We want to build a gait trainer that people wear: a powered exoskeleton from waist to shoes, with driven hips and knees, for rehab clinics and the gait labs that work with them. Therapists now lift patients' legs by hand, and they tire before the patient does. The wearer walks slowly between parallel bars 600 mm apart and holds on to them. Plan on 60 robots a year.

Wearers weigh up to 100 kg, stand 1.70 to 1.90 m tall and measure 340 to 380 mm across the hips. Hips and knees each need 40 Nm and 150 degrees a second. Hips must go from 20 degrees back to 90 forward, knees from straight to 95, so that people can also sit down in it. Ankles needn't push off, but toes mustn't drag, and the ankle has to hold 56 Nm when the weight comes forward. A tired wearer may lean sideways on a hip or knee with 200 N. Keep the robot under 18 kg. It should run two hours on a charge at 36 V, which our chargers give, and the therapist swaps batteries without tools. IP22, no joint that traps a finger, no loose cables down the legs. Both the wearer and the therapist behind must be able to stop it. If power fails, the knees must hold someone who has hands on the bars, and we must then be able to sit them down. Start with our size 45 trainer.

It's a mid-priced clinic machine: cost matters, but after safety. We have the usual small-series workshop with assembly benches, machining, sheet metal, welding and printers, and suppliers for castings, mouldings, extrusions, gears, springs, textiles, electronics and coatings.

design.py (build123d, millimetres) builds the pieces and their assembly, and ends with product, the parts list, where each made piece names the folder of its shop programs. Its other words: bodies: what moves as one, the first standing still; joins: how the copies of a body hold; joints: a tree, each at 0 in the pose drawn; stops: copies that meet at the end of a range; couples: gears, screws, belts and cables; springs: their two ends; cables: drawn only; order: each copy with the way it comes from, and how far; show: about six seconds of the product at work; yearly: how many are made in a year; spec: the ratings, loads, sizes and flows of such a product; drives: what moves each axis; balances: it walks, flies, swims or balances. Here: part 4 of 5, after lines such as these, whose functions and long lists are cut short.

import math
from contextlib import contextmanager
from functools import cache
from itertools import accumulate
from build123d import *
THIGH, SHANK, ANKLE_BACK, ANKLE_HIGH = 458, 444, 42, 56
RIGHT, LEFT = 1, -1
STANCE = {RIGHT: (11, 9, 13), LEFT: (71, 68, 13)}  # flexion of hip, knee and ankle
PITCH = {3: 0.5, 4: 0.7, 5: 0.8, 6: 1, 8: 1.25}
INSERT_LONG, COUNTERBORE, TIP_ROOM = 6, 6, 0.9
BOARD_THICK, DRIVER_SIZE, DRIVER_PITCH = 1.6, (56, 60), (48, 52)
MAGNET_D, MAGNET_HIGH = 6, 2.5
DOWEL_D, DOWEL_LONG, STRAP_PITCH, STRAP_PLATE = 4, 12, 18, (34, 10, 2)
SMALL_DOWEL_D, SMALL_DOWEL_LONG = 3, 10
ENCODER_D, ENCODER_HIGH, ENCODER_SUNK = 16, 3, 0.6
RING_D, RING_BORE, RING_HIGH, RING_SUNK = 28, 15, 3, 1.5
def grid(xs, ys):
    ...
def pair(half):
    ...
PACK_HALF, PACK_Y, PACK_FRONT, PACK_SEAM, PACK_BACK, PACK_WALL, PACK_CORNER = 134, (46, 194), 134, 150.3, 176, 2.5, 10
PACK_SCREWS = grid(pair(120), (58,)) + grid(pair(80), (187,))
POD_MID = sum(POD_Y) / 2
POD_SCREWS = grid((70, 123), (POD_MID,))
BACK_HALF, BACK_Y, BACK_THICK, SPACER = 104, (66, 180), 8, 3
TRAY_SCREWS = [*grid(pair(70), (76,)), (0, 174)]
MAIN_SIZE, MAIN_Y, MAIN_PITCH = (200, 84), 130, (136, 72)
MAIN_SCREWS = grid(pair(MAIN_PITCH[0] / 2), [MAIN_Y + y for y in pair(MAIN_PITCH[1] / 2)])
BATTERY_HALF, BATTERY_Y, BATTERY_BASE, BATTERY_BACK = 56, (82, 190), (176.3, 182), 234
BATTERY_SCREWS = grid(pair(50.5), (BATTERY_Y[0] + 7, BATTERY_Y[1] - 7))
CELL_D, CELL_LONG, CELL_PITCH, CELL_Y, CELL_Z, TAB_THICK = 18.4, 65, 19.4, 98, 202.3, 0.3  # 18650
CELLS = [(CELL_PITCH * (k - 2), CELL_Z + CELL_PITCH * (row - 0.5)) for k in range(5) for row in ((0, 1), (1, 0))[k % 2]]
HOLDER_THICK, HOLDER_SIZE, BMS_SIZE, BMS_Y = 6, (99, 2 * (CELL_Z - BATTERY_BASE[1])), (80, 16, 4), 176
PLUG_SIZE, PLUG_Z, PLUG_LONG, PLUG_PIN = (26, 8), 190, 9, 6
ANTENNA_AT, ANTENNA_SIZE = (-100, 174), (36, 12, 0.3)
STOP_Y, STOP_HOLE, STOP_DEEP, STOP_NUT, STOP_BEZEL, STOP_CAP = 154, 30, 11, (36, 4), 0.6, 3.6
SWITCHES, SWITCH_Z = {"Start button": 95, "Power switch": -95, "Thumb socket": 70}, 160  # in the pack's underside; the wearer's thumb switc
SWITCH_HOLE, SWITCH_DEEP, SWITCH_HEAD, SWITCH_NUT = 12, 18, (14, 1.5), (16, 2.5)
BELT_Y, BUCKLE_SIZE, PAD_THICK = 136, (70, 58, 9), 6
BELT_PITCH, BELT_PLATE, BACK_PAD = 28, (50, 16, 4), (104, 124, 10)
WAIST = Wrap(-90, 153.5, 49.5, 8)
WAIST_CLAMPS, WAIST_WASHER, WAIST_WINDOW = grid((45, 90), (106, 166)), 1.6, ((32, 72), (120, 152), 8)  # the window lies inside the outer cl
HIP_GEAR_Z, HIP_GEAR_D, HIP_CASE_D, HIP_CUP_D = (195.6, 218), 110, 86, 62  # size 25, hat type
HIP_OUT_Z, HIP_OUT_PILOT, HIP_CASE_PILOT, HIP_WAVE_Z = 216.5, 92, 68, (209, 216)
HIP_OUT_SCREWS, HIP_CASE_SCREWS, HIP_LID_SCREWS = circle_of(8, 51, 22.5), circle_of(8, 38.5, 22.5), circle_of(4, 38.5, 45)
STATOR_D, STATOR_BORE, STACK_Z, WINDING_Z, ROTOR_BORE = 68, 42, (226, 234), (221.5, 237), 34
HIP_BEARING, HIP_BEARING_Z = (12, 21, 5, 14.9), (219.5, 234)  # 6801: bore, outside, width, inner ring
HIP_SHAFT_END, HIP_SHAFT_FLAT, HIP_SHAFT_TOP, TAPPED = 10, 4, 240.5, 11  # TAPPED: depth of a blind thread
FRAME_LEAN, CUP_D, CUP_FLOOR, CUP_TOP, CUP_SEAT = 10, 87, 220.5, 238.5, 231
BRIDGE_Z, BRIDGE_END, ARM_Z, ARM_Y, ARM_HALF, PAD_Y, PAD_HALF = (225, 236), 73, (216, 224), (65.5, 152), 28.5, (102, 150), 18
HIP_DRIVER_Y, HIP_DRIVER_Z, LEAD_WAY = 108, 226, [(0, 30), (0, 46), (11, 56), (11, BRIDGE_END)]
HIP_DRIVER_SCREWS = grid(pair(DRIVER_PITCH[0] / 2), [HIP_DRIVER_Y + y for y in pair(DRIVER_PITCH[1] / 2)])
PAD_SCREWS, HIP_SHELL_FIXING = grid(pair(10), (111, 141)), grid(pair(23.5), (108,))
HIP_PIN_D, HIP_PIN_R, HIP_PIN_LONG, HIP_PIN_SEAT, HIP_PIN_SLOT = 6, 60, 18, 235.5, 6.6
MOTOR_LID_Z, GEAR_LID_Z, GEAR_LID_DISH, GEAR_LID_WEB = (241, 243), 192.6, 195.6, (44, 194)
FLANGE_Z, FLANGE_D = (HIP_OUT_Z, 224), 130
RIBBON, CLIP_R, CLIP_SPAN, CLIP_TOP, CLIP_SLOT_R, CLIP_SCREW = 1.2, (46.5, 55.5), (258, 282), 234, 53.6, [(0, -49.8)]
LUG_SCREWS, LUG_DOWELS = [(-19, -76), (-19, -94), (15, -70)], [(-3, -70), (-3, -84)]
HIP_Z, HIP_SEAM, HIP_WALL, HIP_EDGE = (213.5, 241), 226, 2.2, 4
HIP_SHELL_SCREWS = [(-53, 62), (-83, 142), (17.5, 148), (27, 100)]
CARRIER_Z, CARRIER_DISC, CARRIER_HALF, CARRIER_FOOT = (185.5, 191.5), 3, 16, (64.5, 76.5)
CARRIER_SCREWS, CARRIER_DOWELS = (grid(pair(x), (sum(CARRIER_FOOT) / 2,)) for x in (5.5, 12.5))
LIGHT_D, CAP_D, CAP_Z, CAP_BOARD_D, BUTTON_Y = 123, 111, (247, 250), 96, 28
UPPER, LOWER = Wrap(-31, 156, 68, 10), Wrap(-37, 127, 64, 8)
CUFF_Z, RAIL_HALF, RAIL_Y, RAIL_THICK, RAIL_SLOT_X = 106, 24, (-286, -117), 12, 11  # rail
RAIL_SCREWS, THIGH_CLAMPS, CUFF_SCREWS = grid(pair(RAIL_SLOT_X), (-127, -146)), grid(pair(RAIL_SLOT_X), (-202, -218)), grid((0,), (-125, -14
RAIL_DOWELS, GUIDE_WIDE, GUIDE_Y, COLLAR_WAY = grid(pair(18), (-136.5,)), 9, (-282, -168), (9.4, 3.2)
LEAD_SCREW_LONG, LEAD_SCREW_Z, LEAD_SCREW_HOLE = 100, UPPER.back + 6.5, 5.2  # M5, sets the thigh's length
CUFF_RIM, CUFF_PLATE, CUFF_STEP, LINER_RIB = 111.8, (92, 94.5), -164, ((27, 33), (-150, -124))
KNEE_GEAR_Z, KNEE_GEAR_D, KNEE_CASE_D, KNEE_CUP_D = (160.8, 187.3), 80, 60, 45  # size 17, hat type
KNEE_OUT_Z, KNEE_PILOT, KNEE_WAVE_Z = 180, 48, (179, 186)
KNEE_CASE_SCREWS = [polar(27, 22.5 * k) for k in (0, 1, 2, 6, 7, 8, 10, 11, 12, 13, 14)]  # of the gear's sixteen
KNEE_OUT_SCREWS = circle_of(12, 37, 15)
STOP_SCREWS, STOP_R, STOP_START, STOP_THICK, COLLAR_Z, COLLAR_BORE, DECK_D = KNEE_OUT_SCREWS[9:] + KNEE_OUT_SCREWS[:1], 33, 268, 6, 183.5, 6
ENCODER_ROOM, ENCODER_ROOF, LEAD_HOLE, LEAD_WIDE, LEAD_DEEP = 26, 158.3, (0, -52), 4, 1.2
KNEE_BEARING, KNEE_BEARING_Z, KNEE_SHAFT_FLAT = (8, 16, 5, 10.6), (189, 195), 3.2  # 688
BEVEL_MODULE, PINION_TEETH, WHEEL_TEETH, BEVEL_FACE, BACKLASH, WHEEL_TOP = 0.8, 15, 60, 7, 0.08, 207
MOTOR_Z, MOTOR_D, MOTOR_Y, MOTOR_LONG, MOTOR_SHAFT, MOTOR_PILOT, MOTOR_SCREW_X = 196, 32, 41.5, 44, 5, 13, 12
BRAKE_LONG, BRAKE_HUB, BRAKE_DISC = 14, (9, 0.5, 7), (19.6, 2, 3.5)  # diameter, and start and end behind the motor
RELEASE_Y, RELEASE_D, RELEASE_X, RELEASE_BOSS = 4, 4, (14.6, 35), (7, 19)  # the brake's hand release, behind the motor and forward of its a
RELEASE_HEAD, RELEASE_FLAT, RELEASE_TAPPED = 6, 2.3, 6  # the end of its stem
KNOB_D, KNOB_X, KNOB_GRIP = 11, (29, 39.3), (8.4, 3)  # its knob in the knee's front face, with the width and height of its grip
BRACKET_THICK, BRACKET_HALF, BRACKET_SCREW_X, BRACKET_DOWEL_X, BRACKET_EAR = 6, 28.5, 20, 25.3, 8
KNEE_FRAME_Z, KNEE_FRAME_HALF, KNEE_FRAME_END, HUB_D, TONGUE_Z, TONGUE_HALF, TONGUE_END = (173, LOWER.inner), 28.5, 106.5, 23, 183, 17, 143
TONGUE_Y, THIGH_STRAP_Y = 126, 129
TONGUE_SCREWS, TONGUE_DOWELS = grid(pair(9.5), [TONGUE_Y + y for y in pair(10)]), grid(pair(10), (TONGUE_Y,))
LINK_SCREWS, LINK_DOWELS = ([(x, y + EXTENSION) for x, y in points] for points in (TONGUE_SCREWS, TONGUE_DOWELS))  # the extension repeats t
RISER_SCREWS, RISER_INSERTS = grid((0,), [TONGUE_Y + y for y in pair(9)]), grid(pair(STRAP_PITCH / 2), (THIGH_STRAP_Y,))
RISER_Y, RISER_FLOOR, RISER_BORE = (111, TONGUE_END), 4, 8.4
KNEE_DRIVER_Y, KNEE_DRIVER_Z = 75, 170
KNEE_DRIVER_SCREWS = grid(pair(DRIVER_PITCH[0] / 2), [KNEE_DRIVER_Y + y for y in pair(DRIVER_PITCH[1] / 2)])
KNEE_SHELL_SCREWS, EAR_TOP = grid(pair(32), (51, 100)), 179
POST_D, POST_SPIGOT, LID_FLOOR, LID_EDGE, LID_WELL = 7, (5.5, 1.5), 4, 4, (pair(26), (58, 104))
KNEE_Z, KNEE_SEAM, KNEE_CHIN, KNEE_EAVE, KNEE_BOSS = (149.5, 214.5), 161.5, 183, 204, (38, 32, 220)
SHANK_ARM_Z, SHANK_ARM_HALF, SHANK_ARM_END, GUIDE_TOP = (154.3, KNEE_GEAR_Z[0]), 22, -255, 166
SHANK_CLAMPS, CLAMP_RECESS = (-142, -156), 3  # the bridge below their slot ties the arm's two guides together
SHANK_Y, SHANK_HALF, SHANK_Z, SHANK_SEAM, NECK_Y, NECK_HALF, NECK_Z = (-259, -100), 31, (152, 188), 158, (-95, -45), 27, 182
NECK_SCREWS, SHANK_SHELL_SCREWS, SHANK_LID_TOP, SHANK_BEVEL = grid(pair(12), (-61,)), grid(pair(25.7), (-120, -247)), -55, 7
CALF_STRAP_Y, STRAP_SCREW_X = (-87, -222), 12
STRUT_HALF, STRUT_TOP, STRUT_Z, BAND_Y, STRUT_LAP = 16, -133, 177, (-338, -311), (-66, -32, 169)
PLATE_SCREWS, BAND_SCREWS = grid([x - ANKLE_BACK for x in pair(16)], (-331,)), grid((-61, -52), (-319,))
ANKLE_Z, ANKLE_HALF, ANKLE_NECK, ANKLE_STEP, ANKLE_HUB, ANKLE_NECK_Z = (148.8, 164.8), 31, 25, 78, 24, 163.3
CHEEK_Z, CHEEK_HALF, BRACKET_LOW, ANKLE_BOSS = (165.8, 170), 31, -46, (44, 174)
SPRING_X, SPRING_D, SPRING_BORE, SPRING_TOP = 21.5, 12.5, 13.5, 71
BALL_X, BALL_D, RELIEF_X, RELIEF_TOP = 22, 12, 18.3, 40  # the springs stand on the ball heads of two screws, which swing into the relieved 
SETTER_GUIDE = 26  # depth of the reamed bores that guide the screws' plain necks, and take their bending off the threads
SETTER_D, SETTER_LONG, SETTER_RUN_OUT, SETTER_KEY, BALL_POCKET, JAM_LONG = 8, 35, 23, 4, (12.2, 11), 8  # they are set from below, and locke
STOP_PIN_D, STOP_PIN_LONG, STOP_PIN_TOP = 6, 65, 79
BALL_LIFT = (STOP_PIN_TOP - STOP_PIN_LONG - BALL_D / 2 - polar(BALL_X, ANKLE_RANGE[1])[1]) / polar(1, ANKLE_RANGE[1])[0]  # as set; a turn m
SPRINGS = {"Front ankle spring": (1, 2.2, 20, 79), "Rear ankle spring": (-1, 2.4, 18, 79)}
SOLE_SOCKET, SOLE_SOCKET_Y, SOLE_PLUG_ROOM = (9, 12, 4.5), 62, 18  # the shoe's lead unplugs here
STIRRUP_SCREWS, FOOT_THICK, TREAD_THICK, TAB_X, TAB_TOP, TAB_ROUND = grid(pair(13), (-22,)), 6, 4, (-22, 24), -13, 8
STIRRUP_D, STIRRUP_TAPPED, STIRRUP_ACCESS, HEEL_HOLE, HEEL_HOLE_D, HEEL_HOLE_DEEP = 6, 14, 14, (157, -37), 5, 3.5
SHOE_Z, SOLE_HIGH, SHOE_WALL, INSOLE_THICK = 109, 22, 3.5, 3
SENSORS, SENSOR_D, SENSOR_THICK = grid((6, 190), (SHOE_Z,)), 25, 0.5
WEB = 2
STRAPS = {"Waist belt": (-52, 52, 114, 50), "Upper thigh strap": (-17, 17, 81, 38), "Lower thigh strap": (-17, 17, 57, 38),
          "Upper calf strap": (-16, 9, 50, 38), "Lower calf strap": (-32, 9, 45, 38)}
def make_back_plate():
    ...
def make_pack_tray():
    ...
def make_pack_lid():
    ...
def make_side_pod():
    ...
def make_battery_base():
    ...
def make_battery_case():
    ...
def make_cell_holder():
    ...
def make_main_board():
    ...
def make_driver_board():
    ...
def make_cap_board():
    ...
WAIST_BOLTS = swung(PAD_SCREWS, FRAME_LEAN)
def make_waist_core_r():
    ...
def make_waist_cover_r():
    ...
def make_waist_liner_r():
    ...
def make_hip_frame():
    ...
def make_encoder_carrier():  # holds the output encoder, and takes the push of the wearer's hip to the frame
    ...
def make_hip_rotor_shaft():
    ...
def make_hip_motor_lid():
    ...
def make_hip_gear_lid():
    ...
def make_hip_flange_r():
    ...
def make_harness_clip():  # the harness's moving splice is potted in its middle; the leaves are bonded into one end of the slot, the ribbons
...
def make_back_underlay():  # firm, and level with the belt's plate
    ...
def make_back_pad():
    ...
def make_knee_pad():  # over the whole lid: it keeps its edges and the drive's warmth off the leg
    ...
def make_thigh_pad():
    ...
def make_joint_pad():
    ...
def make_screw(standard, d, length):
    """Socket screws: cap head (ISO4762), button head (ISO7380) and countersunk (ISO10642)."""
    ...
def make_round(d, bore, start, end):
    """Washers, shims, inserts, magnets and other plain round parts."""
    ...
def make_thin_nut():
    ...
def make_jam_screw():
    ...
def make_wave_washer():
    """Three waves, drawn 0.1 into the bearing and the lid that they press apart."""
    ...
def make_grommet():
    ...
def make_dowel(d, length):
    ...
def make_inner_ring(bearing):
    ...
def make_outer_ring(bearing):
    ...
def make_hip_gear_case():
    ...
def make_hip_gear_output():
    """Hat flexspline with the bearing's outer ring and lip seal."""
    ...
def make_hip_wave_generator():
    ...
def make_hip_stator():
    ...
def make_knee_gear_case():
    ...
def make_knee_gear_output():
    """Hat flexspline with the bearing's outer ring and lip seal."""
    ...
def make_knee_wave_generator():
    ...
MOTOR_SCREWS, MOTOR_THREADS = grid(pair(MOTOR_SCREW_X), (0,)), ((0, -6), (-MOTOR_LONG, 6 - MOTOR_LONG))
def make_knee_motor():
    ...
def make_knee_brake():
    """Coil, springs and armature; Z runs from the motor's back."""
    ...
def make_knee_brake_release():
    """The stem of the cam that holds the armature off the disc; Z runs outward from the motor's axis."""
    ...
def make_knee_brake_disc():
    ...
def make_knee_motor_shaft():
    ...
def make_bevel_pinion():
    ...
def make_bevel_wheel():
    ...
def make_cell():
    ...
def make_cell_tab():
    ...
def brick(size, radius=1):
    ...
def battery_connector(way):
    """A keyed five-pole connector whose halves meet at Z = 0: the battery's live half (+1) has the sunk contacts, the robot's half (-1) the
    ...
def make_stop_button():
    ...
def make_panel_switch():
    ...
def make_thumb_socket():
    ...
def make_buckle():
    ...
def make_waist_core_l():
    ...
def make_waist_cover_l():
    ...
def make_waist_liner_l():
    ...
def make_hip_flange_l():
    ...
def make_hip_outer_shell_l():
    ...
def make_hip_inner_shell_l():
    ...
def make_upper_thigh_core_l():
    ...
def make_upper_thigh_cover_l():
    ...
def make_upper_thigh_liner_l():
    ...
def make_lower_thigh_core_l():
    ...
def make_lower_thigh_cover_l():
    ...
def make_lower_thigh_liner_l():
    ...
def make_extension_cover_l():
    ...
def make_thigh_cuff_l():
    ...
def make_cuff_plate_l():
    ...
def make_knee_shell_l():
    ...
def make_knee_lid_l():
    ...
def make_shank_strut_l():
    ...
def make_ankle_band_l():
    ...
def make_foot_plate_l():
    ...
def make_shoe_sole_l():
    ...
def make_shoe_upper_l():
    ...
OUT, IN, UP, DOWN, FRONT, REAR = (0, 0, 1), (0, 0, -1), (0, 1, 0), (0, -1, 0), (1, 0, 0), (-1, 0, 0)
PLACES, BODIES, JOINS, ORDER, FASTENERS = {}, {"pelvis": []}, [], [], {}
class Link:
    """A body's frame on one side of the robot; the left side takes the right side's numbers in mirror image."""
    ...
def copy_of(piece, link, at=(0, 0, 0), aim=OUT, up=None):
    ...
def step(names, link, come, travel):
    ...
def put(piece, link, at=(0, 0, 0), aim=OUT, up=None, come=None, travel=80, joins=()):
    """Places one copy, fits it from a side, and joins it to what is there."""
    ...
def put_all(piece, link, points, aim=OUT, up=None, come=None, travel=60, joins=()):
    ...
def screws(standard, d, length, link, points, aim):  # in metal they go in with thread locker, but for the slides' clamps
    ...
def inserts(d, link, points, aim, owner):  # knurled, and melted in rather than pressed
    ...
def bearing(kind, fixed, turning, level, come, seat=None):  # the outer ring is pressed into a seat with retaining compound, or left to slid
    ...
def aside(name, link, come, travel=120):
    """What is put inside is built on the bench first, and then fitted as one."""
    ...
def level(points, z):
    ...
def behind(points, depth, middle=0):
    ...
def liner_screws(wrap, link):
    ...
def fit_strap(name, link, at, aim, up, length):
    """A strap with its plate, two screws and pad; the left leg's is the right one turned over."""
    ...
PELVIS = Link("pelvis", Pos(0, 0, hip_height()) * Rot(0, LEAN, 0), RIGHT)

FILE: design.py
class Leg:
    """The frames of one leg, and the copies that its joints refer to."""

    def __init__(self, side):
        self.side, self.hand, self.name = side, "RL"[side == LEFT], ("right", "left")[side == LEFT]
        (hip, knee, ankle), name = STANCE[side], self.name
        self.pelvis = Link("pelvis", PELVIS.location, side)
        self.hip = self.pelvis.moved(f"{name} hip")
        self.frame = self.hip.moved(flexion=FRAME_LEAN)
        self.rotor = self.hip.moved(f"{name} hip rotor")
        self.upper = self.hip.moved(f"{name} upper thigh", flexion=hip)
        self.lower, self.spindle = self.upper.moved(f"{name} lower thigh"), self.upper.moved(f"{name} thigh screw")
        self.knee = self.lower.moved(y=-THIGH)
        self.wheel, self.pinion = self.knee.moved(f"{name} knee shaft"), self.knee.moved(f"{name} knee rotor")
        self.release = self.knee.moved(f"{name} brake release")
        self.shank = self.knee.moved(f"{name} upper shank", flexion=-knee)
        self.strut = self.shank.moved(f"{name} lower shank")
        self.ankle = self.strut.moved(x=-ANKLE_BACK, y=-SHANK)
        self.foot = self.ankle.moved(f"{name} foot", flexion=ankle)
        self.turned = UP if side == RIGHT else DOWN  # keeps a shaft's flat forward on both sides

    def fit_waist_arm(self, back_plate):
        hip = self.hip
        with aside(f"{self.name} waist arm", hip, FRONT, 60):
            self.waist_core = put(f"Waist core {self.hand}", hip)
            put(f"Waist cover {self.hand}", hip, joins=[(self.waist_core, "glue")])
        put_all("Washer M6", self.pelvis, behind(WAIST_CLAMPS, WAIST.front), FRONT)
        self.waist_stops = screws("ISO7380", 6, 18, self.pelvis, behind(WAIST_CLAMPS, WAIST.front - WAIST_WASHER), FRONT)
        self.back_plate = back_plate

    def fit_hip_drive(self):
        frame, rotor, upper = self.frame, self.rotor, self.upper
        casting = put("Hip frame", frame)
        self.hip_pin = put("Hip stop pin", frame, (0, HIP_PIN_R, HIP_PIN_SEAT - HIP_PIN_LONG), come=IN, joins=[(casting, "press")])
        put_all("Small dowel", frame, level(CARRIER_DOWELS, ARM_Z[0] - SMALL_DOWEL_LONG / 2), come=IN, joins=[(casting, "press")])
        rings = [bearing("Hip", frame, rotor, HIP_BEARING_Z[0], OUT, casting)]
        self.stator = put("Hip stator", frame, joins=[(casting, "glue")])
        with aside(f"{self.name} hip rotor", rotor, OUT):
            shaft = put("Hip rotor shaft", rotor, up=self.turned)
            rings.append(bearing("Hip", frame, rotor, HIP_BEARING_Z[1], OUT))  # pressed on while the bare shaft stands on the anvil
            self.magnets = put("Hip rotor", rotor, joins=[(shaft, "glue")])
            put("Encoder magnet", rotor, (0, 0, HIP_SHAFT_TOP - MAGNET_HIGH), joins=[(shaft, "glue")])
        with aside(f"{self.name} hip gear", frame, IN):
            step([copy_of("Hip gear case", frame), output := copy_of("Hip gear output", upper)], frame, IN, 60)
            self.flange = put(f"Hip flange {self.hand}", upper)
        screws("ISO4762", 3, 20, frame, level(HIP_CASE_SCREWS, CUP_SEAT), OUT)
        self.hip_gear = [put("Hip wave generator", rotor, up=self.turned, come=IN), output]
        put("Washer M4", rotor, (0, 0, HIP_WAVE_Z[0]), IN)
        screws("ISO4762", 4, 8, rotor, [(0, 0, HIP_WAVE_Z[0] - 1)], IN)
        lid = put("Hip gear lid", upper, come=IN)
        screws("ISO10642", 4, 30, upper, level(HIP_OUT_SCREWS, GEAR_LID_Z), IN)
        put("Encoder magnet", upper, (0, 0, GEAR_LID_DISH), come=IN, joins=[(lid, "glue")])
        put("Wave washer", frame, (0, 0, HIP_BEARING_Z[1] + HIP_BEARING[2]))
        put("Hip motor lid", frame)
        JOINS.extend([ring, shaft, "press"] for ring in rings)
        put("Harness clip", upper)
        screws("ISO7380", 3, 16, upper, level(CLIP_SCREW, CLIP_TOP), OUT)
        put("Cap board", frame, (0, 0, MOTOR_LID_Z[1]))
        screws("ISO7380", 3, 12, frame, level(HIP_LID_SCREWS, MOTOR_LID_Z[1] + BOARD_THICK), OUT)
        put("Driver board", frame, (0, HIP_DRIVER_Y, HIP_DRIVER_Z))
        screws("ISO7380", 3, 8, frame, level(HIP_DRIVER_SCREWS, HIP_DRIVER_Z + BOARD_THICK), OUT)

    def fit_upper_thigh(self):
        upper = self.upper
        with aside(f"{self.name} upper thigh core", upper, OUT, 80):
            core = put(f"Upper thigh core {self.hand}", upper)
            put_all("Dowel", upper, level(LUG_DOWELS, UPPER.inner - DOWEL_LONG / 2), come=IN, joins=[(core, "press")])
        screws("ISO10642", 5, 16, upper, level(LUG_SCREWS, FLANGE_Z[0]), IN)
        put(f"Upper thigh cover {self.hand}", upper, come=(-0.65, 0, 0.76), joins=[(core, "glue")])
        put(f"Upper thigh liner {self.hand}", upper, come=(0.2, 0, -1), travel=40)
        liner_screws(UPPER, upper)
        put_all("Dowel", upper, behind(RAIL_DOWELS, UPPER.back - DOWEL_LONG / 2, CUFF_Z), REAR, joins=[(core, "press")])
        self.rail = put("Thigh rail", upper, (0, 0, CUFF_Z), REAR)
        screws("ISO4762", 5, 20, upper, behind(RAIL_SCREWS, UPPER.back + RAIL_THICK, CUFF_Z), REAR)

    def fit_hip_shells(self):
        hip = self.hip
        put(f"Hip inner shell {self.hand}", hip, come=IN, travel=120)
        screws("ISO10642", 3, 10, self.frame, level(HIP_SHELL_FIXING, HIP_Z[0]), IN)
        with aside(f"{self.name} encoder carrier", hip, IN):
            carrier = put("Encoder carrier", self.frame)
            put("Output encoder", self.frame, (0, 0, CARRIER_Z[1] - ENCODER_SUNK), joins=[(carrier, "glue")])
        screws("ISO10642", 4, 40, self.frame, level(CARRIER_SCREWS, CARRIER_Z[0]), IN)
        with aside(f"{self.name} hip outer shell", hip, OUT):
            outer = put(f"Hip outer shell {self.hand}", hip)
            inserts(3, hip, level(HIP_SHELL_SCREWS, HIP_SEAM), IN, outer)
            ring = put("Light ring", hip, joins=[(outer, "glue")])
            cap = put("Hip cap", hip, joins=[(ring, "glue")])
            put("Hip button", hip, (0, BUTTON_Y, CAP_Z[0] + 0.5), come=IN, joins=[(cap, "glue")])
        screws("ISO10642", 3, 18, hip, level(HIP_SHELL_SCREWS, HIP_Z[0]), IN)
        put("Joint pad", hip, (0, 0, CARRIER_Z[0]), IN, travel=20, joins=[(carrier, "glue")])

    def fit_knee_gear(self, wave):
        """The gear with the shank's arm and the stop; the left leg's stop is the right one turned over."""
        shank, top = self.shank, KNEE_OUT_Z + STOP_THICK
        step([copy_of("Knee gear case", self.knee), output := copy_of("Knee gear output", shank)], shank, IN, 80)
        self.knee_gear, self.arm = [wave, output], put("Shank arm", shank, come=IN)
        put("Encoder magnet", shank, (0, 0, ENCODER_ROOF + 1.5), IN, joins=[(self.arm, "glue")])
        put("Grommet", shank, (*LEAD_HOLE, SHANK_ARM_Z[1]), travel=15, joins=[(self.arm, "glue")])
        self.knee_stop = put("Knee stop", shank, *(((0, 0, KNEE_OUT_Z), OUT) if self.side == RIGHT else ((0, 0, top), IN)), come=OUT)
        screws("ISO4762", 3, 30, shank, level(STOP_SCREWS, top), OUT)
        screws("ISO4762", 3, 25, shank, level([point for point in KNEE_OUT_SCREWS if point not in STOP_SCREWS], KNEE_OUT_Z), OUT)

    def fit_knee_drive(self):
        knee, wheel, pinion = self.knee, self.wheel, self.pinion
        frame = self.knee_frame = put("Knee frame", knee)
        rings = [bearing("Knee", knee, wheel, KNEE_BEARING_Z[0], OUT, frame)]
        with aside(f"{self.name} knee shaft", wheel, IN):
            shaft = put("Knee shaft", wheel, up=self.turned)
            wave = put("Knee wave generator", wheel, up=self.turned, come=IN)
            put("Washer M3", wheel, (0, 0, KNEE_WAVE_Z[0]), IN)
            screws("ISO7380", 3, 8, wheel, [(0, 0, KNEE_WAVE_Z[0] - 0.8)], IN)
        put("Inner shim", wheel, (0, 0, KNEE_BEARING_Z[1] - 1))
        put("Outer shim", knee, (0, 0, KNEE_BEARING_Z[1] - 1))
        rings.append(bearing("Knee", knee, wheel, KNEE_BEARING_Z[1], OUT, frame))
        JOINS.extend([ring, shaft, "press"] for ring in rings)
        put_all("Small dowel", knee, level(BRACKET_DOWELS, KNEE_FRAME_Z[1] - SMALL_DOWEL_LONG / 2), joins=[(frame, "press")])
        with aside(f"{self.name} knee motor", knee, OUT):
            face, back = (0, MOTOR_Y, MOTOR_Z), (0, MOTOR_Y + MOTOR_LONG, MOTOR_Z)
            self.knee_motor = [copy_of("Knee motor", knee, face, DOWN), copy_of("Knee motor shaft", pinion, face, DOWN, IN)]
            step(self.knee_motor, knee, OUT, 50)
            brake = self.brake = [copy_of("Knee brake", knee, back, UP, IN if self.side == RIGHT else OUT), copy_of("Knee brake disc", pinion, back, UP, OUT),
                                  copy_of("Knee brake release", self.release, RELEASE_AT, FRONT)]
            step(brake, knee, UP, 40)
            JOINS.append([brake[1], self.knee_motor[1], "glue"])
            screws("ISO10642", 3, 18, knee, [(x, back[1] + BRAKE_LONG, MOTOR_Z) for x, _ in MOTOR_SCREWS], UP)
            put("Motor bracket", knee, face, DOWN)
            screws("ISO10642", 3, 10, knee, [(x, MOTOR_Y - BRACKET_THICK, MOTOR_Z) for x in pair(MOTOR_SCREW_X)], DOWN)
            small = put("Bevel pinion", pinion, (0, 0, MOTOR_Z), UP, OUT, DOWN, joins=[(self.knee_motor[1], "glue")])
        screws("ISO4762", 3, 20, knee, level(BRACKET_SCREWS, KNEE_FRAME_Z[1] + BRACKET_EAR), OUT)
        with aside(f"{self.name} knee gear", knee, IN):
            self.fit_knee_gear(wave)
        screws("ISO10642", 3, 10, knee, level(KNEE_CASE_SCREWS, KNEE_FRAME_Z[1]), OUT)
        self.bevels = [small, put("Bevel wheel", wheel, (0, 0, MOTOR_Z), up=self.turned)]
        put("Washer M3", wheel, (0, 0, WHEEL_TOP))
        screws("ISO7380", 3, 8, wheel, [(0, 0, WHEEL_TOP + 0.8)], OUT)
        put("Bevel cap", knee, joins=[(frame, "glue")])  # on a bead of silicone, which lets it off again
        put("Driver board", knee, (0, KNEE_DRIVER_Y, KNEE_DRIVER_Z), IN)
        screws("ISO7380", 3, 8, knee, level(KNEE_DRIVER_SCREWS, KNEE_DRIVER_Z - BOARD_THICK), IN)

    def fit_lower_thigh(self):
        lower = self.lower
        with aside(f"{self.name} thigh extension", lower, OUT, 80):
            extension = put("Thigh extension", self.knee)
            put_all("Dowel", self.knee, level(TONGUE_DOWELS, LOWER.inner - DOWEL_LONG / 2), come=IN, joins=[(extension, "press")])
        screws("ISO10642", 5, 16, self.knee, level(TONGUE_SCREWS, TONGUE_Z), IN)
        put(f"Extension cover {self.hand}", lower, joins=[(extension, "glue")])
        with aside(f"{self.name} lower thigh core", lower, OUT, 80):
            core = put(f"Lower thigh core {self.hand}", lower)
            put_all("Dowel", self.knee, level(LINK_DOWELS, LOWER.inner - DOWEL_LONG / 2), come=IN, joins=[(core, "press")])
        screws("ISO10642", 5, 16, self.knee, level(LINK_SCREWS, TONGUE_Z), IN)
        put(f"Lower thigh cover {self.hand}", lower, travel=170, joins=[(core, "glue")])
        self.slide_nut = put("Slide nut", lower, (0, 0, CUFF_Z), REAR, joins=[(core, "press")])

    def fit_shank(self):
        shank, strut = self.shank, self.strut
        with aside(f"{self.name} lower shank", strut, OUT, 160):
            self.bar = put(f"Shank strut {self.hand}", strut)
            with aside(f"{self.name} ankle", strut, IN):
                self.fit_ankle()
            screws("ISO10642", 5, 20, strut, level(PLATE_SCREWS, ANKLE_Z[0]), IN)
            with aside(f"{self.name} band", strut, REAR):
                band = put(f"Ankle band {self.hand}", strut)
                inserts(3, strut, level(BAND_SCREWS, STRUT_LAP[2]), IN, band)
            screws("ISO10642", 3, 25, strut, level(BAND_SCREWS, ANKLE_Z[0]), IN)
        self.shank_stops = screws("ISO7380", 5, 14, strut, level(grid((0,), SHANK_CLAMPS), SHANK_ARM_Z[0] + CLAMP_RECESS), IN)
        with aside(f"{self.name} shank housing", shank, OUT):
            housing = put("Shank housing", shank)
            inserts(3, shank, level(NECK_SCREWS, SHANK_ARM_Z[1]) + level(SHANK_SHELL_SCREWS, SHANK_SEAM), IN, housing)
        put("Shank lid", shank, come=IN, travel=30)
        screws("ISO10642", 3, 14, shank, level(NECK_SCREWS, SHANK_Z[0]), IN)
        screws("ISO10642", 3, 12, shank, level(SHANK_SHELL_SCREWS, SHANK_Z[0]), IN)

    def fit_ankle(self):
        ankle, foot = self.ankle, self.foot
        self.plate = put("Ankle plate", ankle)
        put("Ankle bush", ankle, joins=[(self.plate, "press")])
        put("Grommet", ankle, (*PLATE_WAY[0], PLATE_GROMMET), IN, travel=15, joins=[(self.plate, "glue")])
        put("Sole socket", ankle, (0, SOLE_SOCKET_Y, ANKLE_Z[0]), come=IN, joins=[(self.plate, "glue")])
        self.stop_pin = put("Ankle stop pin", ankle, (SPRING_X, STOP_PIN_TOP, SPRING_Z), DOWN, joins=[(self.plate, "press")])
        self.springs = [put(name, ankle, (*spring_foot(name), SPRING_Z), UP, come=DOWN) for name in SPRINGS]
        with aside(f"{self.name} foot bracket", ankle, DOWN, 80):
            self.bracket = put("Foot bracket", foot)
            self.setters = put_all("Spring screw", foot, [(x, BALL_LIFT, SPRING_Z) for x in pair(BALL_X)], UP)
            put_all("Jam screw", foot, [(x, BALL_LIFT - SETTER_LONG - JAM_LONG, SPRING_Z) for x in pair(BALL_X)], DOWN)
        put("Ankle pin", foot, come=IN)
        screws("ISO10642", 6, 12, foot, [(0, 0, ANKLE_BOSS[1])], OUT)
        put("Red ring", foot, (0, 0, ANKLE_BOSS[1] - RING_SUNK), joins=[(self.bracket, "glue")])
        put("Screw cap", foot, (0, 0, ANKLE_BOSS[1]), joins=[(self.bracket, "glue")])

    def fit_shoe(self):
        foot, top = self.foot, SOLE_HIGH - ANKLE_HIGH
        self.foot_plate = put(f"Foot plate {self.hand}", foot, come=IN)
        screws("ISO10642", STIRRUP_D, 16, foot, level(STIRRUP_SCREWS, ANKLE_Z[0] - FOOT_THICK), IN)
        with aside(f"{self.name} shoe", foot, UP, 25):
            sole = put(f"Shoe sole {self.hand}", foot)
            put_all("Sole sensor", foot, [(x, top - SENSOR_THICK, z) for x, z in SENSORS], UP, joins=[(sole, "glue")])
            put("Insole", foot, (0, top, SHOE_Z), UP, IN if self.side == RIGHT else OUT, joins=[(sole, "glue")])
            put(f"Shoe upper {self.hand}", foot, come=UP, travel=130, joins=[(sole, "glue")])
        JOINS.append([sole, self.foot_plate, "glue"])
        put("Tread", foot, (0, -ANKLE_HIGH, SHOE_Z), UP, IN if self.side == RIGHT else OUT, DOWN, 20, [(sole, "glue")])  # sole filler closes the wedge under the plate's bend

    def fit_knee_shells(self):
        knee = self.knee
        with aside(f"{self.name} knee shell", knee, OUT):
            shell = put(f"Knee shell {self.hand}", knee)
            inserts(3, knee, level(KNEE_SHELL_SCREWS, EAR_TOP), IN, shell)
            put("Red ring", knee, (0, 0, KNEE_BOSS[2] - RING_SUNK), joins=[(shell, "glue")])
        with aside(f"{self.name} knee lid", knee, IN):
            lid = put(f"Knee lid {self.hand}", knee)
            put("Output encoder", knee, (0, 0, KNEE_Z[0] + LID_FLOOR - ENCODER_SUNK), joins=[(lid, "glue")])
        screws("ISO10642", 3, 35, knee, level(KNEE_SHELL_SCREWS, KNEE_Z[0]), IN)
        put("Knee pad", knee, (0, 0, KNEE_Z[0]), IN, travel=20, joins=[(lid, "glue")])
        put("Release knob", self.release, RELEASE_AT, FRONT, travel=30)
        screws("ISO10642", 3, 12, self.release, [(KNOB_X[1] + KNOB_GRIP[1], *RELEASE_AT[1:])], FRONT)

    def fit_cuff(self):
        upper, lower = self.upper, self.lower
        put("Collar nut", self.spindle, (-LEAD_SCREW_Z, GUIDE_Y[0] + 0.05, CUFF_Z), UP, OUT, REAR)  # set with thread locker, a little short of tight
        self.lead_screw = put("Lead screw", self.spindle, (-LEAD_SCREW_Z, RAIL_Y[0], CUFF_Z), DOWN, travel=LEAD_SCREW_LONG + 25)
        self.nut = put("Thigh nut plate", lower, (-UPPER.back - RAIL_THICK, NUT_Y, CUFF_Z), REAR)
        self.thigh_stops = screws("ISO10642", 5, 25, lower, behind(THIGH_CLAMPS, LOWER.front, CUFF_Z), FRONT)
        put(f"Lower thigh liner {self.hand}", lower, come=(0.4, 0, -0.9), travel=30)
        liner_screws(LOWER, lower)
        with aside(f"{self.name} cuff", upper, REAR):
            cuff = put(f"Thigh cuff {self.hand}", upper, (0, 0, CUFF_Z), REAR)
            inserts(4, upper, behind(CUFF_SCREWS, UPPER.back + RAIL_THICK, CUFF_Z), FRONT, cuff)
        with aside(f"{self.name} cuff plate", upper, FRONT, 40):
            plate = put(f"Cuff plate {self.hand}", upper, (0, 0, CUFF_Z), REAR)
            inserts(3, upper, behind(CUFF_STRAP, CUFF_PLATE[0], CUFF_Z), FRONT, plate)
        screws("ISO10642", 4, 35, upper, behind(CUFF_SCREWS, CUFF_PLATE[0], CUFF_Z), FRONT)
        put("Thigh pad", upper, (-CUFF_PLATE[0], THIGH_PAD_Y, CUFF_Z), FRONT, travel=20, joins=[(plate, "glue")])

    def fit_straps(self):
        fit_strap("Upper thigh strap", self.upper, (-CUFF_PLATE[0], CUFF_STRAP[0][1], CUFF_Z), REAR, UP, 10)
        with aside(f"{self.name} strap riser", self.knee, IN, 50):
            riser = put("Strap riser", self.knee)
            inserts(3, self.knee, level(RISER_INSERTS, KNEE_Z[0] + WEB), IN, riser)
        screws("ISO7380", 4, 10, self.knee, level(RISER_SCREWS, TONGUE_Z - RISER_FLOOR), IN)
        fit_strap("Lower thigh strap", self.knee, (0, THIGH_STRAP_Y, KNEE_Z[0] + WEB), OUT, UP, 10)
        for name, y in zip(("Upper calf strap", "Lower calf strap"), CALF_STRAP_Y):
            fit_strap(name, self.shank, (-STRAP_SCREW_X, y, SHANK_Z[0]), OUT, UP, 12)

    def fit(self):
        with aside(f"{self.name} leg", self.hip, OUT, 260):
            self.fit_hip_drive()
            self.fit_upper_thigh()
            self.fit_hip_shells()
            with aside(f"{self.name} lower leg", self.lower, FRONT, 200):
                self.fit_knee_drive()
                self.fit_lower_thigh()
                self.fit_shank()
                self.fit_knee_shells()
                self.fit_shoe()
            self.fit_cuff()
            self.fit_straps()
        screws("ISO10642", 5, 16, self.hip, level(WAIST_BOLTS, WAIST.inner), IN)
        put(f"Waist liner {self.hand}", self.hip, come=(0.7, 0, -0.7), travel=30)
        liner_screws(WAIST, self.hip)


def fit_battery():
    pack, base_top = PELVIS, BATTERY_BASE[1]
    base = put("Battery base", pack, aim=REAR)
    with aside("cells", pack, REAR):
        holders = [put("Cell holder", pack, (-CELL_Z, CELL_Y + 2, 0), UP, REAR)]
        cells = [put("Cell", pack, (-z, CELL_Y + CELL_LONG * (k % 2), x), DOWN if k % 2 else UP, come=UP, joins=[(holders[0], "glue")]) for k, (x, z) in enumerate(CELLS)]
        holders.append(put("Cell holder", pack, (-CELL_Z, CELL_Y + CELL_LONG - 2 - HOLDER_THICK, 0), UP, REAR, joins=[(cell, "glue") for cell in cells]))
        for k, ((x0, z0), (x1, z1)) in enumerate(zip(CELLS, CELLS[1:])):
            put("Cell tab", pack, (-(z0 + z1) / 2, CELL_Y + CELL_LONG * (k % 2), (x0 + x1) / 2), UP if k % 2 else DOWN, REAR if k % 2 else OUT, joins=[(cell, "weld") for cell in cells[k:k + 2]])
    JOINS.extend([holder, base, "glue"] for holder in holders)
    put("Battery protection", pack, (-base_top, BMS_Y, 0), REAR, joins=[(base, "glue")])
    with aside("battery case", pack, REAR):
        case = put("Battery case", pack, aim=REAR)
        inserts(3, pack, behind(BATTERY_SCREWS, base_top), FRONT, case)
        put("Stop button", pack, (-BATTERY_BACK, STOP_Y, 0), REAR)
        put("Button nut", pack, (PACK_WALL - BATTERY_BACK, STOP_Y, 0), FRONT, travel=70)
        put("Battery socket", pack, (-PLUG_Z, BATTERY_Y[0], 0), UP, REAR, DOWN, joins=[(case, "glue")])
    screws("ISO10642", 3, 12, pack, behind(BATTERY_SCREWS, BATTERY_BASE[0]), FRONT)
    return base

def fit_all():
    pack, legs = PELVIS, [Leg(RIGHT), Leg(LEFT)]
    board = WAIST.back + BACK_THICK + SPACER
    plate = put("Back plate", pack, aim=REAR)
    for leg in legs:
        leg.fit_waist_arm(plate)
    for leg in legs:
        leg.fit()
    put_all("Spacer", pack, behind(MAIN_SCREWS, board - SPACER), REAR)
    put("Main board", pack, (-board, MAIN_Y, 0), REAR)
    screws("ISO7380", 3, 10, pack, behind(MAIN_SCREWS, board + BOARD_THICK), REAR)
    put("Pack tray", pack, aim=REAR, come=FRONT, travel=40)
    screws("ISO10642", 3, 18, pack, behind(TRAY_SCREWS, PACK_FRONT), FRONT)
    with aside("lid", pack, REAR):
        lid = put("Pack lid", pack, aim=REAR)
        inserts(3, pack, behind(PACK_SCREWS, PACK_SEAM), FRONT, lid)
        put("Battery plug", pack, (-PLUG_Z, BATTERY_Y[0], 0), UP, REAR, joins=[(lid, "glue")])
        put("Antenna", pack, (PACK_WALL - PACK_BACK, ANTENNA_AT[1], ANTENNA_AT[0]), FRONT, joins=[(lid, "glue")])
        for name, x in SWITCHES.items():
            put(name, pack, (-SWITCH_Z, PACK_Y[0], x), DOWN, travel=40)
            put("Switch nut", pack, (-SWITCH_Z, PACK_Y[0] + PACK_WALL, x), UP, travel=25)
        for side in (RIGHT, LEFT):
            points = [(side * x, y) for x, y in POD_SCREWS]
            with aside(f"pod {'RL'[side == LEFT]}", pack, REAR):
                pod = put("Side pod", pack, (0, POD_MID * (1 - side), 0), REAR, (0, side, 0))
                inserts(3, pack, behind(points, PACK_BACK), FRONT, pod)
            screws("ISO10642", 3, 8, pack, behind(points, PACK_BACK - PACK_WALL), FRONT)
    screws("ISO10642", 3, 22, pack, behind(PACK_SCREWS, PACK_FRONT), FRONT)
    band = fit_strap("Waist belt", pack, (-PACK_FRONT, BELT_Y, 0), REAR, UP, 25)
    underlay = put("Back underlay", pack, (WEB - PACK_FRONT, BELT_Y, 0), FRONT, travel=20, joins=[(band, "glue")])
    put("Back pad", pack, (WEB + BELT_PLATE[2] - PACK_FRONT, BELT_Y, 0), FRONT, travel=20, joins=[(underlay, "glue")])
    put("Buckle", pack, (2 * STRAPS["Waist belt"][2] - PACK_FRONT - WEB - 2, BELT_Y, 0), FRONT, joins=[(band, "clamp")])
    with aside("battery", pack, UP, 130):
        base = fit_battery()
    JOINS.append([base, lid, "snap"])
    return legs


LEGS = fit_all()


def copies(piece, shape):
    return [place * shape for place in PLACES[piece]]


def fasteners(piece):
    return copies(piece, make_screw(*FASTENERS[piece]))


if __name__ == "__main__":
    assembly = Compound(children=[
        *copies("Back plate", make_back_plate()),  # Back plate
        *copies("Waist core R", make_waist_core_r()),  # Waist core R
        *copies("Waist cover R", make_waist_cover_r()),  # Waist cover R
        *copies("Washer M6", make_round(12, 6.4, 0, WAIST_WASHER)),  # Washer M6
        *copies("Waist core L", make_waist_core_l()),  # Waist core L
        *copies("Waist cover L", make_waist_cover_l()),  # Waist cover L
        *copies("Hip frame", make_hip_frame()),  # Hip frame
        *copies("Hip stop pin", make_dowel(HIP_PIN_D, HIP_PIN_LONG)),  # Hip stop pin
        *copies("Small dowel", make_dowel(SMALL_DOWEL_D, SMALL_DOWEL_LONG)),  # Small dowel
        *copies("Hip bearing inner ring", make_inner_ring(HIP_BEARING)),  # Hip bearing inner ring
        *copies("Hip bearing outer ring", make_outer_ring(HIP_BEARING)),  # Hip bearing outer ring
        *copies("Hip stator", make_hip_stator()),  # Hip stator
        *copies("Hip rotor shaft", make_hip_rotor_shaft()),  # Hip rotor shaft
        *copies("Hip rotor", make_round(STATOR_BORE - 1, ROTOR_BORE, *STACK_Z)),  # Hip rotor
        *copies("Encoder magnet", make_round(MAGNET_D, 0, 0, MAGNET_HIGH)),  # Encoder magnet
        *copies("Hip gear case", make_hip_gear_case()),  # Hip gear case
        *copies("Hip gear output", make_hip_gear_output()),  # Hip gear output
        *copies("Hip flange R", make_hip_flange_r()),  # Hip flange R
        *copies("Hip wave generator", make_hip_wave_generator()),  # Hip wave generator
        *copies("Washer M4", make_round(12, 4.3, 0, 1)),  # Washer M4
        *copies("Hip gear lid", make_hip_gear_lid()),  # Hip gear lid
        *copies("Wave washer", make_wave_washer()),  # Wave washer
        *copies("Hip motor lid", make_hip_motor_lid()),  # Hip motor lid
        *copies("Harness clip", make_harness_clip()),  # Harness clip
        *copies("Cap board", make_cap_board()),  # Cap board
        *copies("Driver board", make_driver_board()),  # Driver board
        *copies("Dowel", make_dowel(DOWEL_D, DOWEL_LONG)),  # Dowel
        *copies("Upper thigh core R", make_upper_thigh_core_r()),  # Upper thigh core R
        *copies("Upper thigh cover R", make_upper_thigh_cover_r()),  # Upper thigh cover R
        *copies("Upper thigh liner R", make_upper_thigh_liner_r()),  # Upper thigh liner R
        *copies("Thigh rail", make_thigh_rail()),  # Thigh rail
        *copies("Hip inner shell R", make_hip_inner_shell_r()),  # Hip inner shell R
        *copies("Encoder carrier", make_encoder_carrier()),  # Encoder carrier
        *copies("Output encoder", make_round(ENCODER_D, 0, 0, ENCODER_HIGH)),  # Output encoder
        *copies("Hip outer shell R", make_hip_outer_shell_r()),  # Hip outer shell R
        *copies("Insert M3", make_round(4, 3, -INSERT_LONG, 0)),  # Insert M3
        *copies("Light ring", make_light_ring()),  # Light ring
        *copies("Hip cap", make_hip_cap()),  # Hip cap
        *copies("Hip button", make_hip_button()),  # Hip button
        *copies("Joint pad", make_joint_pad()),  # Joint pad
        *copies("Knee frame", make_knee_frame()),  # Knee frame
        *copies("Knee bearing inner ring", make_inner_ring(KNEE_BEARING)),  # Knee bearing inner ring
        *copies("Knee bearing outer ring", make_outer_ring(KNEE_BEARING)),  # Knee bearing outer ring
        *copies("Knee shaft", make_knee_shaft()),  # Knee shaft
        *copies("Knee wave generator", make_knee_wave_generator()),  # Knee wave generator
        *copies("Washer M3", make_round(9, 3.2, 0, 0.8)),  # Washer M3
        *copies("Inner shim", make_round(10, KNEE_BEARING[0] + 0.1, 0, 1)),  # Inner shim
        *copies("Outer shim", make_round(KNEE_BEARING[1] - 0.1, 14, 0, 1)),  # Outer shim
        *copies("Knee motor", make_knee_motor()),  # Knee motor
        *copies("Knee motor shaft", make_knee_motor_shaft()),  # Knee motor shaft
        *copies("Knee brake", make_knee_brake()),  # Knee brake
        *copies("Knee brake disc", make_knee_brake_disc()),  # Knee brake disc
        *copies("Knee brake release", make_knee_brake_release()),  # Knee brake release
        *copies("Motor bracket", make_motor_bracket()),  # Motor bracket
        *copies("Bevel pinion", make_bevel_pinion()),  # Bevel pinion
        *copies("Knee gear case", make_knee_gear_case()),  # Knee gear case
        *copies("Knee gear output", make_knee_gear_output()),  # Knee gear output
        *copies("Shank arm", make_shank_arm()),  # Shank arm
        *copies("Grommet", make_grommet()),  # Grommet
        *copies("Knee stop", make_knee_stop()),  # Knee stop
        *copies("Bevel wheel", make_bevel_wheel()),  # Bevel wheel
        *copies("Bevel cap", make_bevel_cap()),  # Bevel cap
        *copies("Thigh extension", make_thigh_extension()),  # Thigh extension
        *copies("Extension cover R", make_extension_cover_r()),  # Extension cover R
        *copies("Lower thigh core R", make_lower_thigh_core_r()),  # Lower thigh core R
        *copies("Lower thigh cover R", make_lower_thigh_cover_r()),  # Lower thigh cover R
        *copies("Slide nut", make_slide_nut()),  # Slide nut
        *copies("Shank strut R", make_shank_strut_r()),  # Shank strut R
        *copies("Ankle plate", make_ankle_plate()),  # Ankle plate
        *copies("Ankle bush", make_ankle_bush()),  # Ankle bush
        *copies("Sole socket", brick(SOLE_SOCKET)),  # Sole socket
        *copies("Ankle stop pin", make_dowel(STOP_PIN_D, STOP_PIN_LONG)),  # Ankle stop pin
        *copies("Front ankle spring", make_front_ankle_spring()),  # Front ankle spring
        *copies("Rear ankle spring", make_rear_ankle_spring()),  # Rear ankle spring
        *copies("Foot bracket", make_foot_bracket()),  # Foot bracket
        *copies("Spring screw", make_spring_screw()),  # Spring screw
        *copies("Jam screw", make_jam_screw()),  # Jam screw
        *copies("Ankle pin", make_ankle_pin()),  # Ankle pin
        *copies("Red ring", make_red_ring()),  # Red ring
        *copies("Screw cap", make_screw_cap()),  # Screw cap
        *copies("Ankle band R", make_ankle_band_r()),  # Ankle band R
        *copies("Shank housing", make_shank_housing()),  # Shank housing
        *copies("Shank lid", make_shank_lid()),  # Shank lid
        *copies("Knee shell R", make_knee_shell_r()),  # Knee shell R
        *copies("Knee lid R", make_knee_lid_r()),  # Knee lid R
        *copies("Knee pad", make_knee_pad()),  # Knee pad
        *copies("Release knob", make_release_knob()),  # Release knob
        *copies("Foot plate R", make_foot_plate_r()),  # Foot plate R
        *copies("Shoe sole R", make_shoe_sole_r()),  # Shoe sole R
        *copies("Sole sensor", make_round(SENSOR_D, 0, 0, SENSOR_THICK)),  # Sole sensor
        *copies("Insole", make_insole()),  # Insole
        *copies("Shoe upper R", make_shoe_upper_r()),  # Shoe upper R
        *copies("Tread", make_tread()),  # Tread
        *copies("Collar nut", make_thin_nut()),  # Collar nut
        *copies("Lead screw", make_screw("ISO4762", 5, LEAD_SCREW_LONG)),  # Lead screw
        *copies("Thigh nut plate", make_thigh_nut_plate()),  # Thigh nut plate
        *copies("Lower thigh liner R", make_lower_thigh_liner_r()),  # Lower thigh liner R
        *copies("Thigh cuff R", make_thigh_cuff_r()),  # Thigh cuff R
        *copies("Insert M4", make_round(5, 4, -INSERT_LONG, 0)),  # Insert M4
        *copies("Cuff plate R", make_cuff_plate_r()),  # Cuff plate R
        *copies("Thigh pad", make_thigh_pad()),  # Thigh pad
        *copies("Upper thigh strap", make_upper_thigh_strap()),  # Upper thigh strap
        *copies("Strap plate", make_strap_plate()),  # Strap plate
        *copies("Strap riser", make_strap_riser()),  # Strap riser
        *copies("Lower thigh strap", make_lower_thigh_strap()),  # Lower thigh strap
        *copies("Upper calf strap", make_upper_calf_strap()),  # Upper calf strap
        *copies("Lower calf strap", make_lower_calf_strap()),  # Lower calf strap
        *copies("Upper thigh strap pad", make_upper_thigh_strap_pad()),  # Upper thigh strap pad
        *copies("Lower thigh strap pad", make_lower_thigh_strap_pad()),  # Lower thigh strap pad
        *copies("Upper calf strap pad", make_upper_calf_strap_pad()),  # Upper calf strap pad
        *copies("Lower calf strap pad", make_lower_calf_strap_pad()),  # Lower calf strap pad
        *copies("Waist liner R", make_waist_liner_r()),  # Waist liner R
        *copies("Hip flange L", make_hip_flange_l()),  # Hip flange L
        *copies("Upper thigh core L", make_upper_thigh_core_l()),  # Upper thigh core L
        *copies("Upper thigh cover L", make_upper_thigh_cover_l()),  # Upper thigh cover L
        *copies("Upper thigh liner L", make_upper_thigh_liner_l()),  # Upper thigh liner L
        *copies("Hip inner shell L", make_hip_inner_shell_l()),  # Hip inner shell L
        *copies("Hip outer shell L", make_hip_outer_shell_l()),  # Hip outer shell L
        *copies("Extension cover L", make_extension_cover_l()),  # Extension cover L
        *copies("Lower thigh core L", make_lower_thigh_core_l()),  # Lower thigh core L
        *copies("Lower thigh cover L", make_lower_thigh_cover_l()),  # Lower thigh cover L
        *copies("Shank strut L", make_shank_strut_l()),  # Shank strut L
        *copies("Ankle band L", make_ankle_band_l()),  # Ankle band L
        *copies("Knee shell L", make_knee_shell_l()),  # Knee shell L
        *copies("Knee lid L", make_knee_lid_l()),  # Knee lid L
        *copies("Foot plate L", make_foot_plate_l()),  # Foot plate L
        *copies("Shoe sole L", make_shoe_sole_l()),  # Shoe sole L
        *copies("Shoe upper L", make_shoe_upper_l()),  # Shoe upper L
        *copies("Lower thigh liner L", make_lower_thigh_liner_l()),  # Lower thigh liner L
        *copies("Thigh cuff L", make_thigh_cuff_l()),  # Thigh cuff L
        *copies("Cuff plate L", make_cuff_plate_l()),  # Cuff plate L
        *copies("Waist liner L", make_waist_liner_l()),  # Waist liner L
        *copies("Spacer", make_round(6, 3.2, 0, SPACER)),  # Spacer
        *copies("Main board", make_main_board()),  # Main board
        *copies("Pack tray", make_pack_tray()),  # Pack tray
        *copies("Pack lid", make_pack_lid()),  # Pack lid
        *copies("Battery plug", battery_connector(-1)),  # Battery plug
        *copies("Antenna", brick(ANTENNA_SIZE)),  # Antenna
        *copies("Start button", make_panel_switch()),  # Start button
        *copies("Power switch", make_panel_switch()),  # Power switch
        *copies("Thumb socket", make_thumb_socket()),  # Thumb socket
        *copies("Switch nut", make_round(SWITCH_NUT[0], SWITCH_HOLE, 0, SWITCH_NUT[1])),  # Switch nut
        *copies("Side pod", make_side_pod()),  # Side pod
        *copies("Waist belt", make_waist_belt()),  # Waist belt
        *copies("Belt plate", make_belt_plate()),  # Belt plate
        *copies("Back underlay", make_back_underlay()),  # Back underlay
        *copies("Back pad", make_back_pad()),  # Back pad
        *copies("Buckle", make_buckle()),  # Buckle
        *copies("Battery base", make_battery_base()),  # Battery base
        *copies("Cell holder", make_cell_holder()),  # Cell holder
        *copies("Cell", make_cell()),  # Cell
        *copies("Cell tab", make_cell_tab()),  # Cell tab
        *copies("Battery protection", brick(BMS_SIZE)),  # Battery protection
        *copies("Battery case", make_battery_case()),  # Battery case
        *copies("Stop button", make_stop_button()),  # Stop button
        *copies("Button nut", make_round(STOP_NUT[0], STOP_HOLE, 0, STOP_NUT[1])),  # Button nut
        *copies("Battery socket", battery_connector(1)),  # Battery socket
        *fasteners("Countersunk screw M3x8"),  # Countersunk screw M3x8
        *fasteners("Countersunk screw M3x10"),  # Countersunk screw M3x10
        *fasteners("Countersunk screw M3x12"),  # Countersunk screw M3x12
        *fasteners("Countersunk screw M3x14"),  # Countersunk screw M3x14
        *fasteners("Countersunk screw M3x18"),  # Countersunk screw M3x18
        *fasteners("Countersunk screw M3x22"),  # Countersunk screw M3x22
        *fasteners("Countersunk screw M3x25"),  # Countersunk screw M3x25
        *fasteners("Countersunk screw M3x35"),  # Countersunk screw M3x35
        *fasteners("Countersunk screw M4x30"),  # Countersunk screw M4x30
        *fasteners("Countersunk screw M4x35"),  # Countersunk screw M4x35
        *fasteners("Countersunk screw M4x40"),  # Countersunk screw M4x40
        *fasteners("Countersunk screw M5x16"),  # Countersunk screw M5x16
        *fasteners("Countersunk screw M5x20"),  # Countersunk screw M5x20
        *fasteners("Countersunk screw M5x25"),  # Countersunk screw M5x25
        *fasteners("Countersunk screw M6x12"),  # Countersunk screw M6x12
        *fasteners("Countersunk screw M6x16"),  # Countersunk screw M6x16
        *fasteners("Cap screw M3x20"),  # Cap screw M3x20
        *fasteners("Cap screw M3x25"),  # Cap screw M3x25
        *fasteners("Cap screw M3x30"),  # Cap screw M3x30
        *fasteners("Cap screw M4x8"),  # Cap screw M4x8
        *fasteners("Cap screw M5x20"),  # Cap screw M5x20
        *fasteners("Button screw M3x8"),  # Button screw M3x8
        *fasteners("Button screw M3x10"),  # Button screw M3x10
        *fasteners("Button screw M3x12"),  # Button screw M3x12
        *fasteners("Button screw M3x16"),  # Button screw M3x16
        *fasteners("Button screw M4x10"),  # Button screw M4x10
        *fasteners("Button screw M5x14"),  # Button screw M5x14
        *fasteners("Button screw M6x18"),  # Button screw M6x18
    ])


def made(material, finish, *names):
    """Pieces of one material and finish; a name that ends in * has a right and a left hand."""
    names = [full for name in names for full in ([name[:-1] + " R", name[:-1] + " L"] if name.endswith("*") else [name])]
    return {name: {"folder": name.lower().replace(" ", "_"), "material": material, "finish": finish} for name in names}


def bought(what, finish, **parts):
    """The parts of one bought unit, with their grams."""
    return {name.replace("_", " "): {"bought": what, "finish": finish, "grams": grams} for name, grams in parts.items()}


def tapped(points, d, start, end):
    return [{"male": False, "d": d, "pitch": PITCH[d], "from": [x, y, start], "to": [x, y, end]} for x, y in points]


WHITE, GREY = "#f2f3f3 paint", "#b9bcbe paint"
PIECES = {
    **made("PA12", WHITE, "Pack tray", "Pack lid", "Side pod", "Waist cover*", "Waist liner*", "Hip outer shell*", "Hip inner shell*", "Upper thigh cover*", "Upper thigh liner*",
           "Lower thigh cover*", "Lower thigh liner*", "Extension cover*", "Thigh cuff*", "Cuff plate*", "Knee shell*", "Shank housing", "Shank lid", "Ankle band*", "Screw cap"),
    **made("PA12", GREY, "Battery case", "Battery base", "Hip cap", "Hip button", "Release knob"),
    **made("PA12", "#1b2230 plastic", "Strap riser"),
    **made("PA12", "white plastic", "Light ring", "Cell holder", "Bevel cap", "Harness clip"),
    **made("PA12", "#d42a14 paint", "Red ring"),
    **made("aluminium 6061-T6", "aluminium", "Back plate", "Upper thigh core*", "Lower thigh core*", "Hip motor lid", "Hip gear lid", "Motor bracket"),
    **made("aluminium 7075-T6", "aluminium", "Waist core*", "Hip frame", "Hip flange*", "Thigh rail", "Thigh extension", "Knee frame", "Shank arm"),
    **made("aluminium 6061-T6", WHITE, "Encoder carrier", "Knee lid*", "Shank strut*", "Ankle plate", "Foot bracket"),
    **made("alloy steel 42CrMo4", WHITE, "Foot plate*"),
    **made("alloy steel 42CrMo4", "blackened steel", "Spring screw"),
    **made("stainless steel 303", "stainless steel", "Hip rotor shaft", "Knee shaft", "Ankle pin"),
    **made("stainless steel 304", "stainless steel", "Thigh nut plate", "Knee stop", "Strap plate", "Belt plate"),
    **made("spring steel", "blackened steel", *SPRINGS),
    **made("phosphor bronze", "bronze", "Ankle bush", "Slide nut"),
    **made("FR4", "green plastic", "Main board", "Driver board", "Cap board"),
    **made("fabric", "#1b2230 fabric", *STRAPS),
    **made("foam", "#2a2e35 foam", "Back pad", "Back underlay", "Thigh pad", "Joint pad", "Knee pad", "Insole", *(f"{name} pad" for name in STRAPS if name != "Waist belt")),
    **made("rubber", "#c9c4ba rubber", "Tread"),
    **bought("strain wave reducer size 25, hat type, 100:1, with crossed-roller bearing and seal, 47 Nm rated, 110 Nm peak", "steel", Hip_gear_case=400, Hip_gear_output=440, Hip_wave_generator=100),
    **bought("strain wave reducer size 17, hat type, high torque, 100:1, with crossed-roller bearing and seal, 51 Nm mean load, 70 Nm peak", "steel", Knee_gear_case=220, Knee_gear_output=300, Knee_wave_generator=50),
    **bought("frameless brushless motor 68 x 16, 36 V 200 W, 0.6 Nm rated, 1.6 Nm peak, 3600 rpm, with winding thermistor", "copper", Hip_stator=160, Hip_rotor=30),
    **bought("housed outer-rotor brushless servo motor 32 x 44, 36 V 205 W, 0.15 Nm rated, 0.4 Nm peak, 13000 rpm, with encoder, winding thermistor and rear shaft", "blackened steel", Knee_motor=110, Knee_motor_shaft=55),
    **bought("spring-applied holding brake 32 x 14, 24 V 5 W, 0.14 Nm, with detented quarter-turn hand release", "steel", Knee_brake=55, Knee_brake_disc=5, Knee_brake_release=2.5),
    **bought("hardened bevel pinion, module 0.8, 15 teeth", "steel", Bevel_pinion=6),
    **bought("hardened bevel wheel, module 0.8, 60 teeth", "steel", Bevel_wheel=60),
    **bought("BEARING 6801", "steel", Hip_bearing_inner_ring=2, Hip_bearing_outer_ring=4),
    **bought("wave spring washer 17.5 x 20.7 x 0.25, 1.8 high when free, 30 N at 1.0", "blackened steel", Wave_washer=0.2),
    **bought("BEARING 688", "steel", Knee_bearing_inner_ring=1, Knee_bearing_outer_ring=3),
    **bought("absolute magnetic encoder module, 19 bit, 3.3 V, SPI", "black plastic", Output_encoder=2),
    **bought("diametric encoder magnet 6 x 2.5", "nickel", Encoder_magnet=0.5),
    **bought("force-sensing resistor 25 mm", "black plastic", Sole_sensor=0.5),
    **bought("lithium-ion cell 18650, 3.6 V 3 Ah 30 A", "steel", Cell=48),
    **bought("nickel-plated steel cell tab 12 x 0.3", "steel", Cell_tab=0.7),
    **bought("10S lithium-ion protection board 36 V 30 A, 45 A for 10 s, with fuse, balancer and thermistor", "green plastic", Battery_protection=14),
    **bought("battery blade plug, 5 poles, 60 V 40 A", "black plastic", Battery_plug=5),
    **bought("battery blade socket, 5 poles, 60 V 40 A", "black plastic", Battery_socket=5),
    **bought("short-body momentary push button 30 mm, 1 NC, 24 V 0.2 A, with side leads", GREY, Stop_button=25),
    **bought("momentary push button 12 mm, 1 NO, 24 V 0.2 A", "stainless steel", Start_button=8),
    **bought("latching push-button switch 12 mm, 48 V 2 A", "stainless steel", Power_switch=8),
    **bought("push-pull panel socket 12 mm, 2 poles, 24 V 0.2 A", "stainless steel", Thumb_socket=8),
    **bought("lock nut M12 x 0.75 for panel buttons", "nickel", Switch_nut=1),
    **bought("adhesive flexible antenna 2.4 GHz, with U.FL lead", "black plastic", Antenna=1),
    **bought("latching wire-to-wire socket, 3 poles, 1.25 mm", "white plastic", Sole_socket=0.5),
    **bought("lock nut M30 x 1.5 for panel buttons", "black plastic", Button_nut=2),
    **bought("cam buckle clip for 50 mm webbing", "black plastic", Buckle=28),
    **bought("trainer upper with laces, size 45, right", "#ececea leather", Shoe_upper_R=150),
    **bought("trainer upper with laces, size 45, left", "#ececea leather", Shoe_upper_L=150),
    **bought("EVA orthotic midsole, size 45, right", "#e6e5e0 plastic", Shoe_sole_R=90),
    **bought("EVA orthotic midsole, size 45, left", "#e6e5e0 plastic", Shoe_sole_L=90),
    **bought("large washer ISO 7093 M4", "steel", Washer_M4=0.8),
    **bought("large washer ISO 7093 M3", "steel", Washer_M3=0.3),
    **bought("nylon board spacer 3.2 x 6 x 3", "white plastic", Spacer=0.1),
    **bought("nylon cable grommet for a 7 mm hole", "black plastic", Grommet=0.1),
    **bought("shim ring 8 x 10 x 1", "steel", Inner_shim=0.2),
    **bought("shim ring 14 x 16 x 1", "steel", Outer_shim=0.3),
    **bought(f"hardened dowel pin ISO 8734 {HIP_PIN_D} x {HIP_PIN_LONG}", "steel", Hip_stop_pin=4),
    **bought(f"hardened dowel pin ISO 8734 {STOP_PIN_D} x {STOP_PIN_LONG}", "steel", Ankle_stop_pin=14),
    **bought(f"hardened dowel pin ISO 8734 {DOWEL_D} x {DOWEL_LONG}", "steel", Dowel=1.2),
    **bought(f"hardened dowel pin ISO 8734 {SMALL_DOWEL_D} x {SMALL_DOWEL_LONG}", "steel", Small_dowel=0.6),
    **bought(f"fully threaded socket cap screw M5 x {LEAD_SCREW_LONG}, stainless", "stainless steel", Lead_screw=14),
    "Washer M6": {"bought": "ISO7089 M6"},
    "Collar nut": {"bought": "ISO4035 M5"},
    "Jam screw": {"bought": f"ISO4026 M{SETTER_D}x{JAM_LONG}"},
    **{f"Insert M{d}": {"bought": f"INSERT M{d}x{INSERT_LONG}"} for d in (3, 4)},
    **{name: {"bought": f"{standard} M{d}x{length}"} for name, (standard, d, length) in FASTENERS.items()},
}
PIECES["Hip gear case"]["threads"] = tapped(HIP_CASE_SCREWS, 3, HIP_GEAR_Z[1], HIP_GEAR_Z[1] - 10)
PIECES["Knee gear case"]["threads"] = tapped(KNEE_CASE_SCREWS, 3, KNEE_GEAR_Z[1], KNEE_GEAR_Z[1] - 10)
for name, male, d, pitch, start, end in (("Stop button", True, STOP_HOLE, 1.5, 0, -STOP_DEEP), ("Button nut", False, STOP_HOLE, 1.5, 0, STOP_NUT[1]),
                                         *((name, True, SWITCH_HOLE, 0.75, 0, -SWITCH_DEEP) for name in SWITCHES), ("Switch nut", False, SWITCH_HOLE, 0.75, 0, SWITCH_NUT[1]),
                                         ("Spring screw", True, SETTER_D, PITCH[SETTER_D], -SETTER_RUN_OUT, -SETTER_LONG)):
    PIECES[name]["threads"] = [{"male": male, "d": d, "pitch": pitch, "from": [0, 0, start], "to": [0, 0, end]}]
PIECES["Foot bracket"]["threads"] = [{"male": False, "d": SETTER_D, "pitch": PITCH[SETTER_D], "from": [x, -SETTER_GUIDE, SPRING_Z], "to": [x, BRACKET_LOW, SPRING_Z]} for x in pair(BALL_X)]

PIECES["Knee brake release"]["threads"] = tapped([(0, 0)], 3, RELEASE_X[1], RELEASE_X[1] - RELEASE_TAPPED)
PIECES["Wave washer"].update(material="spring steel", flexible=True)
PIECES["Lead screw"]["threads"] = [{"male": True, "d": 5, "pitch": PITCH[5], "from": [0, 0, 0], "to": [0, 0, -LEAD_SCREW_LONG]}]
PIECES["Knee motor"]["threads"] = [thread for span in MOTOR_THREADS for thread in tapped(MOTOR_SCREWS, 3, *span)]
for name in ("Cell", "Cell tab"):
    PIECES[name]["material"] = "steel DC01"  # nickel-plated can and strip
for name, material in (("Shoe upper", "leather"), ("Shoe sole", "foam")):
    for hand in "RL":
        PIECES[f"{name} {hand}"]["material"] = material

FLEXING, STRETCHING = (0, -1, 0), (0, 1, 0)  # the way a hip or an ankle bends, and the way a knee does
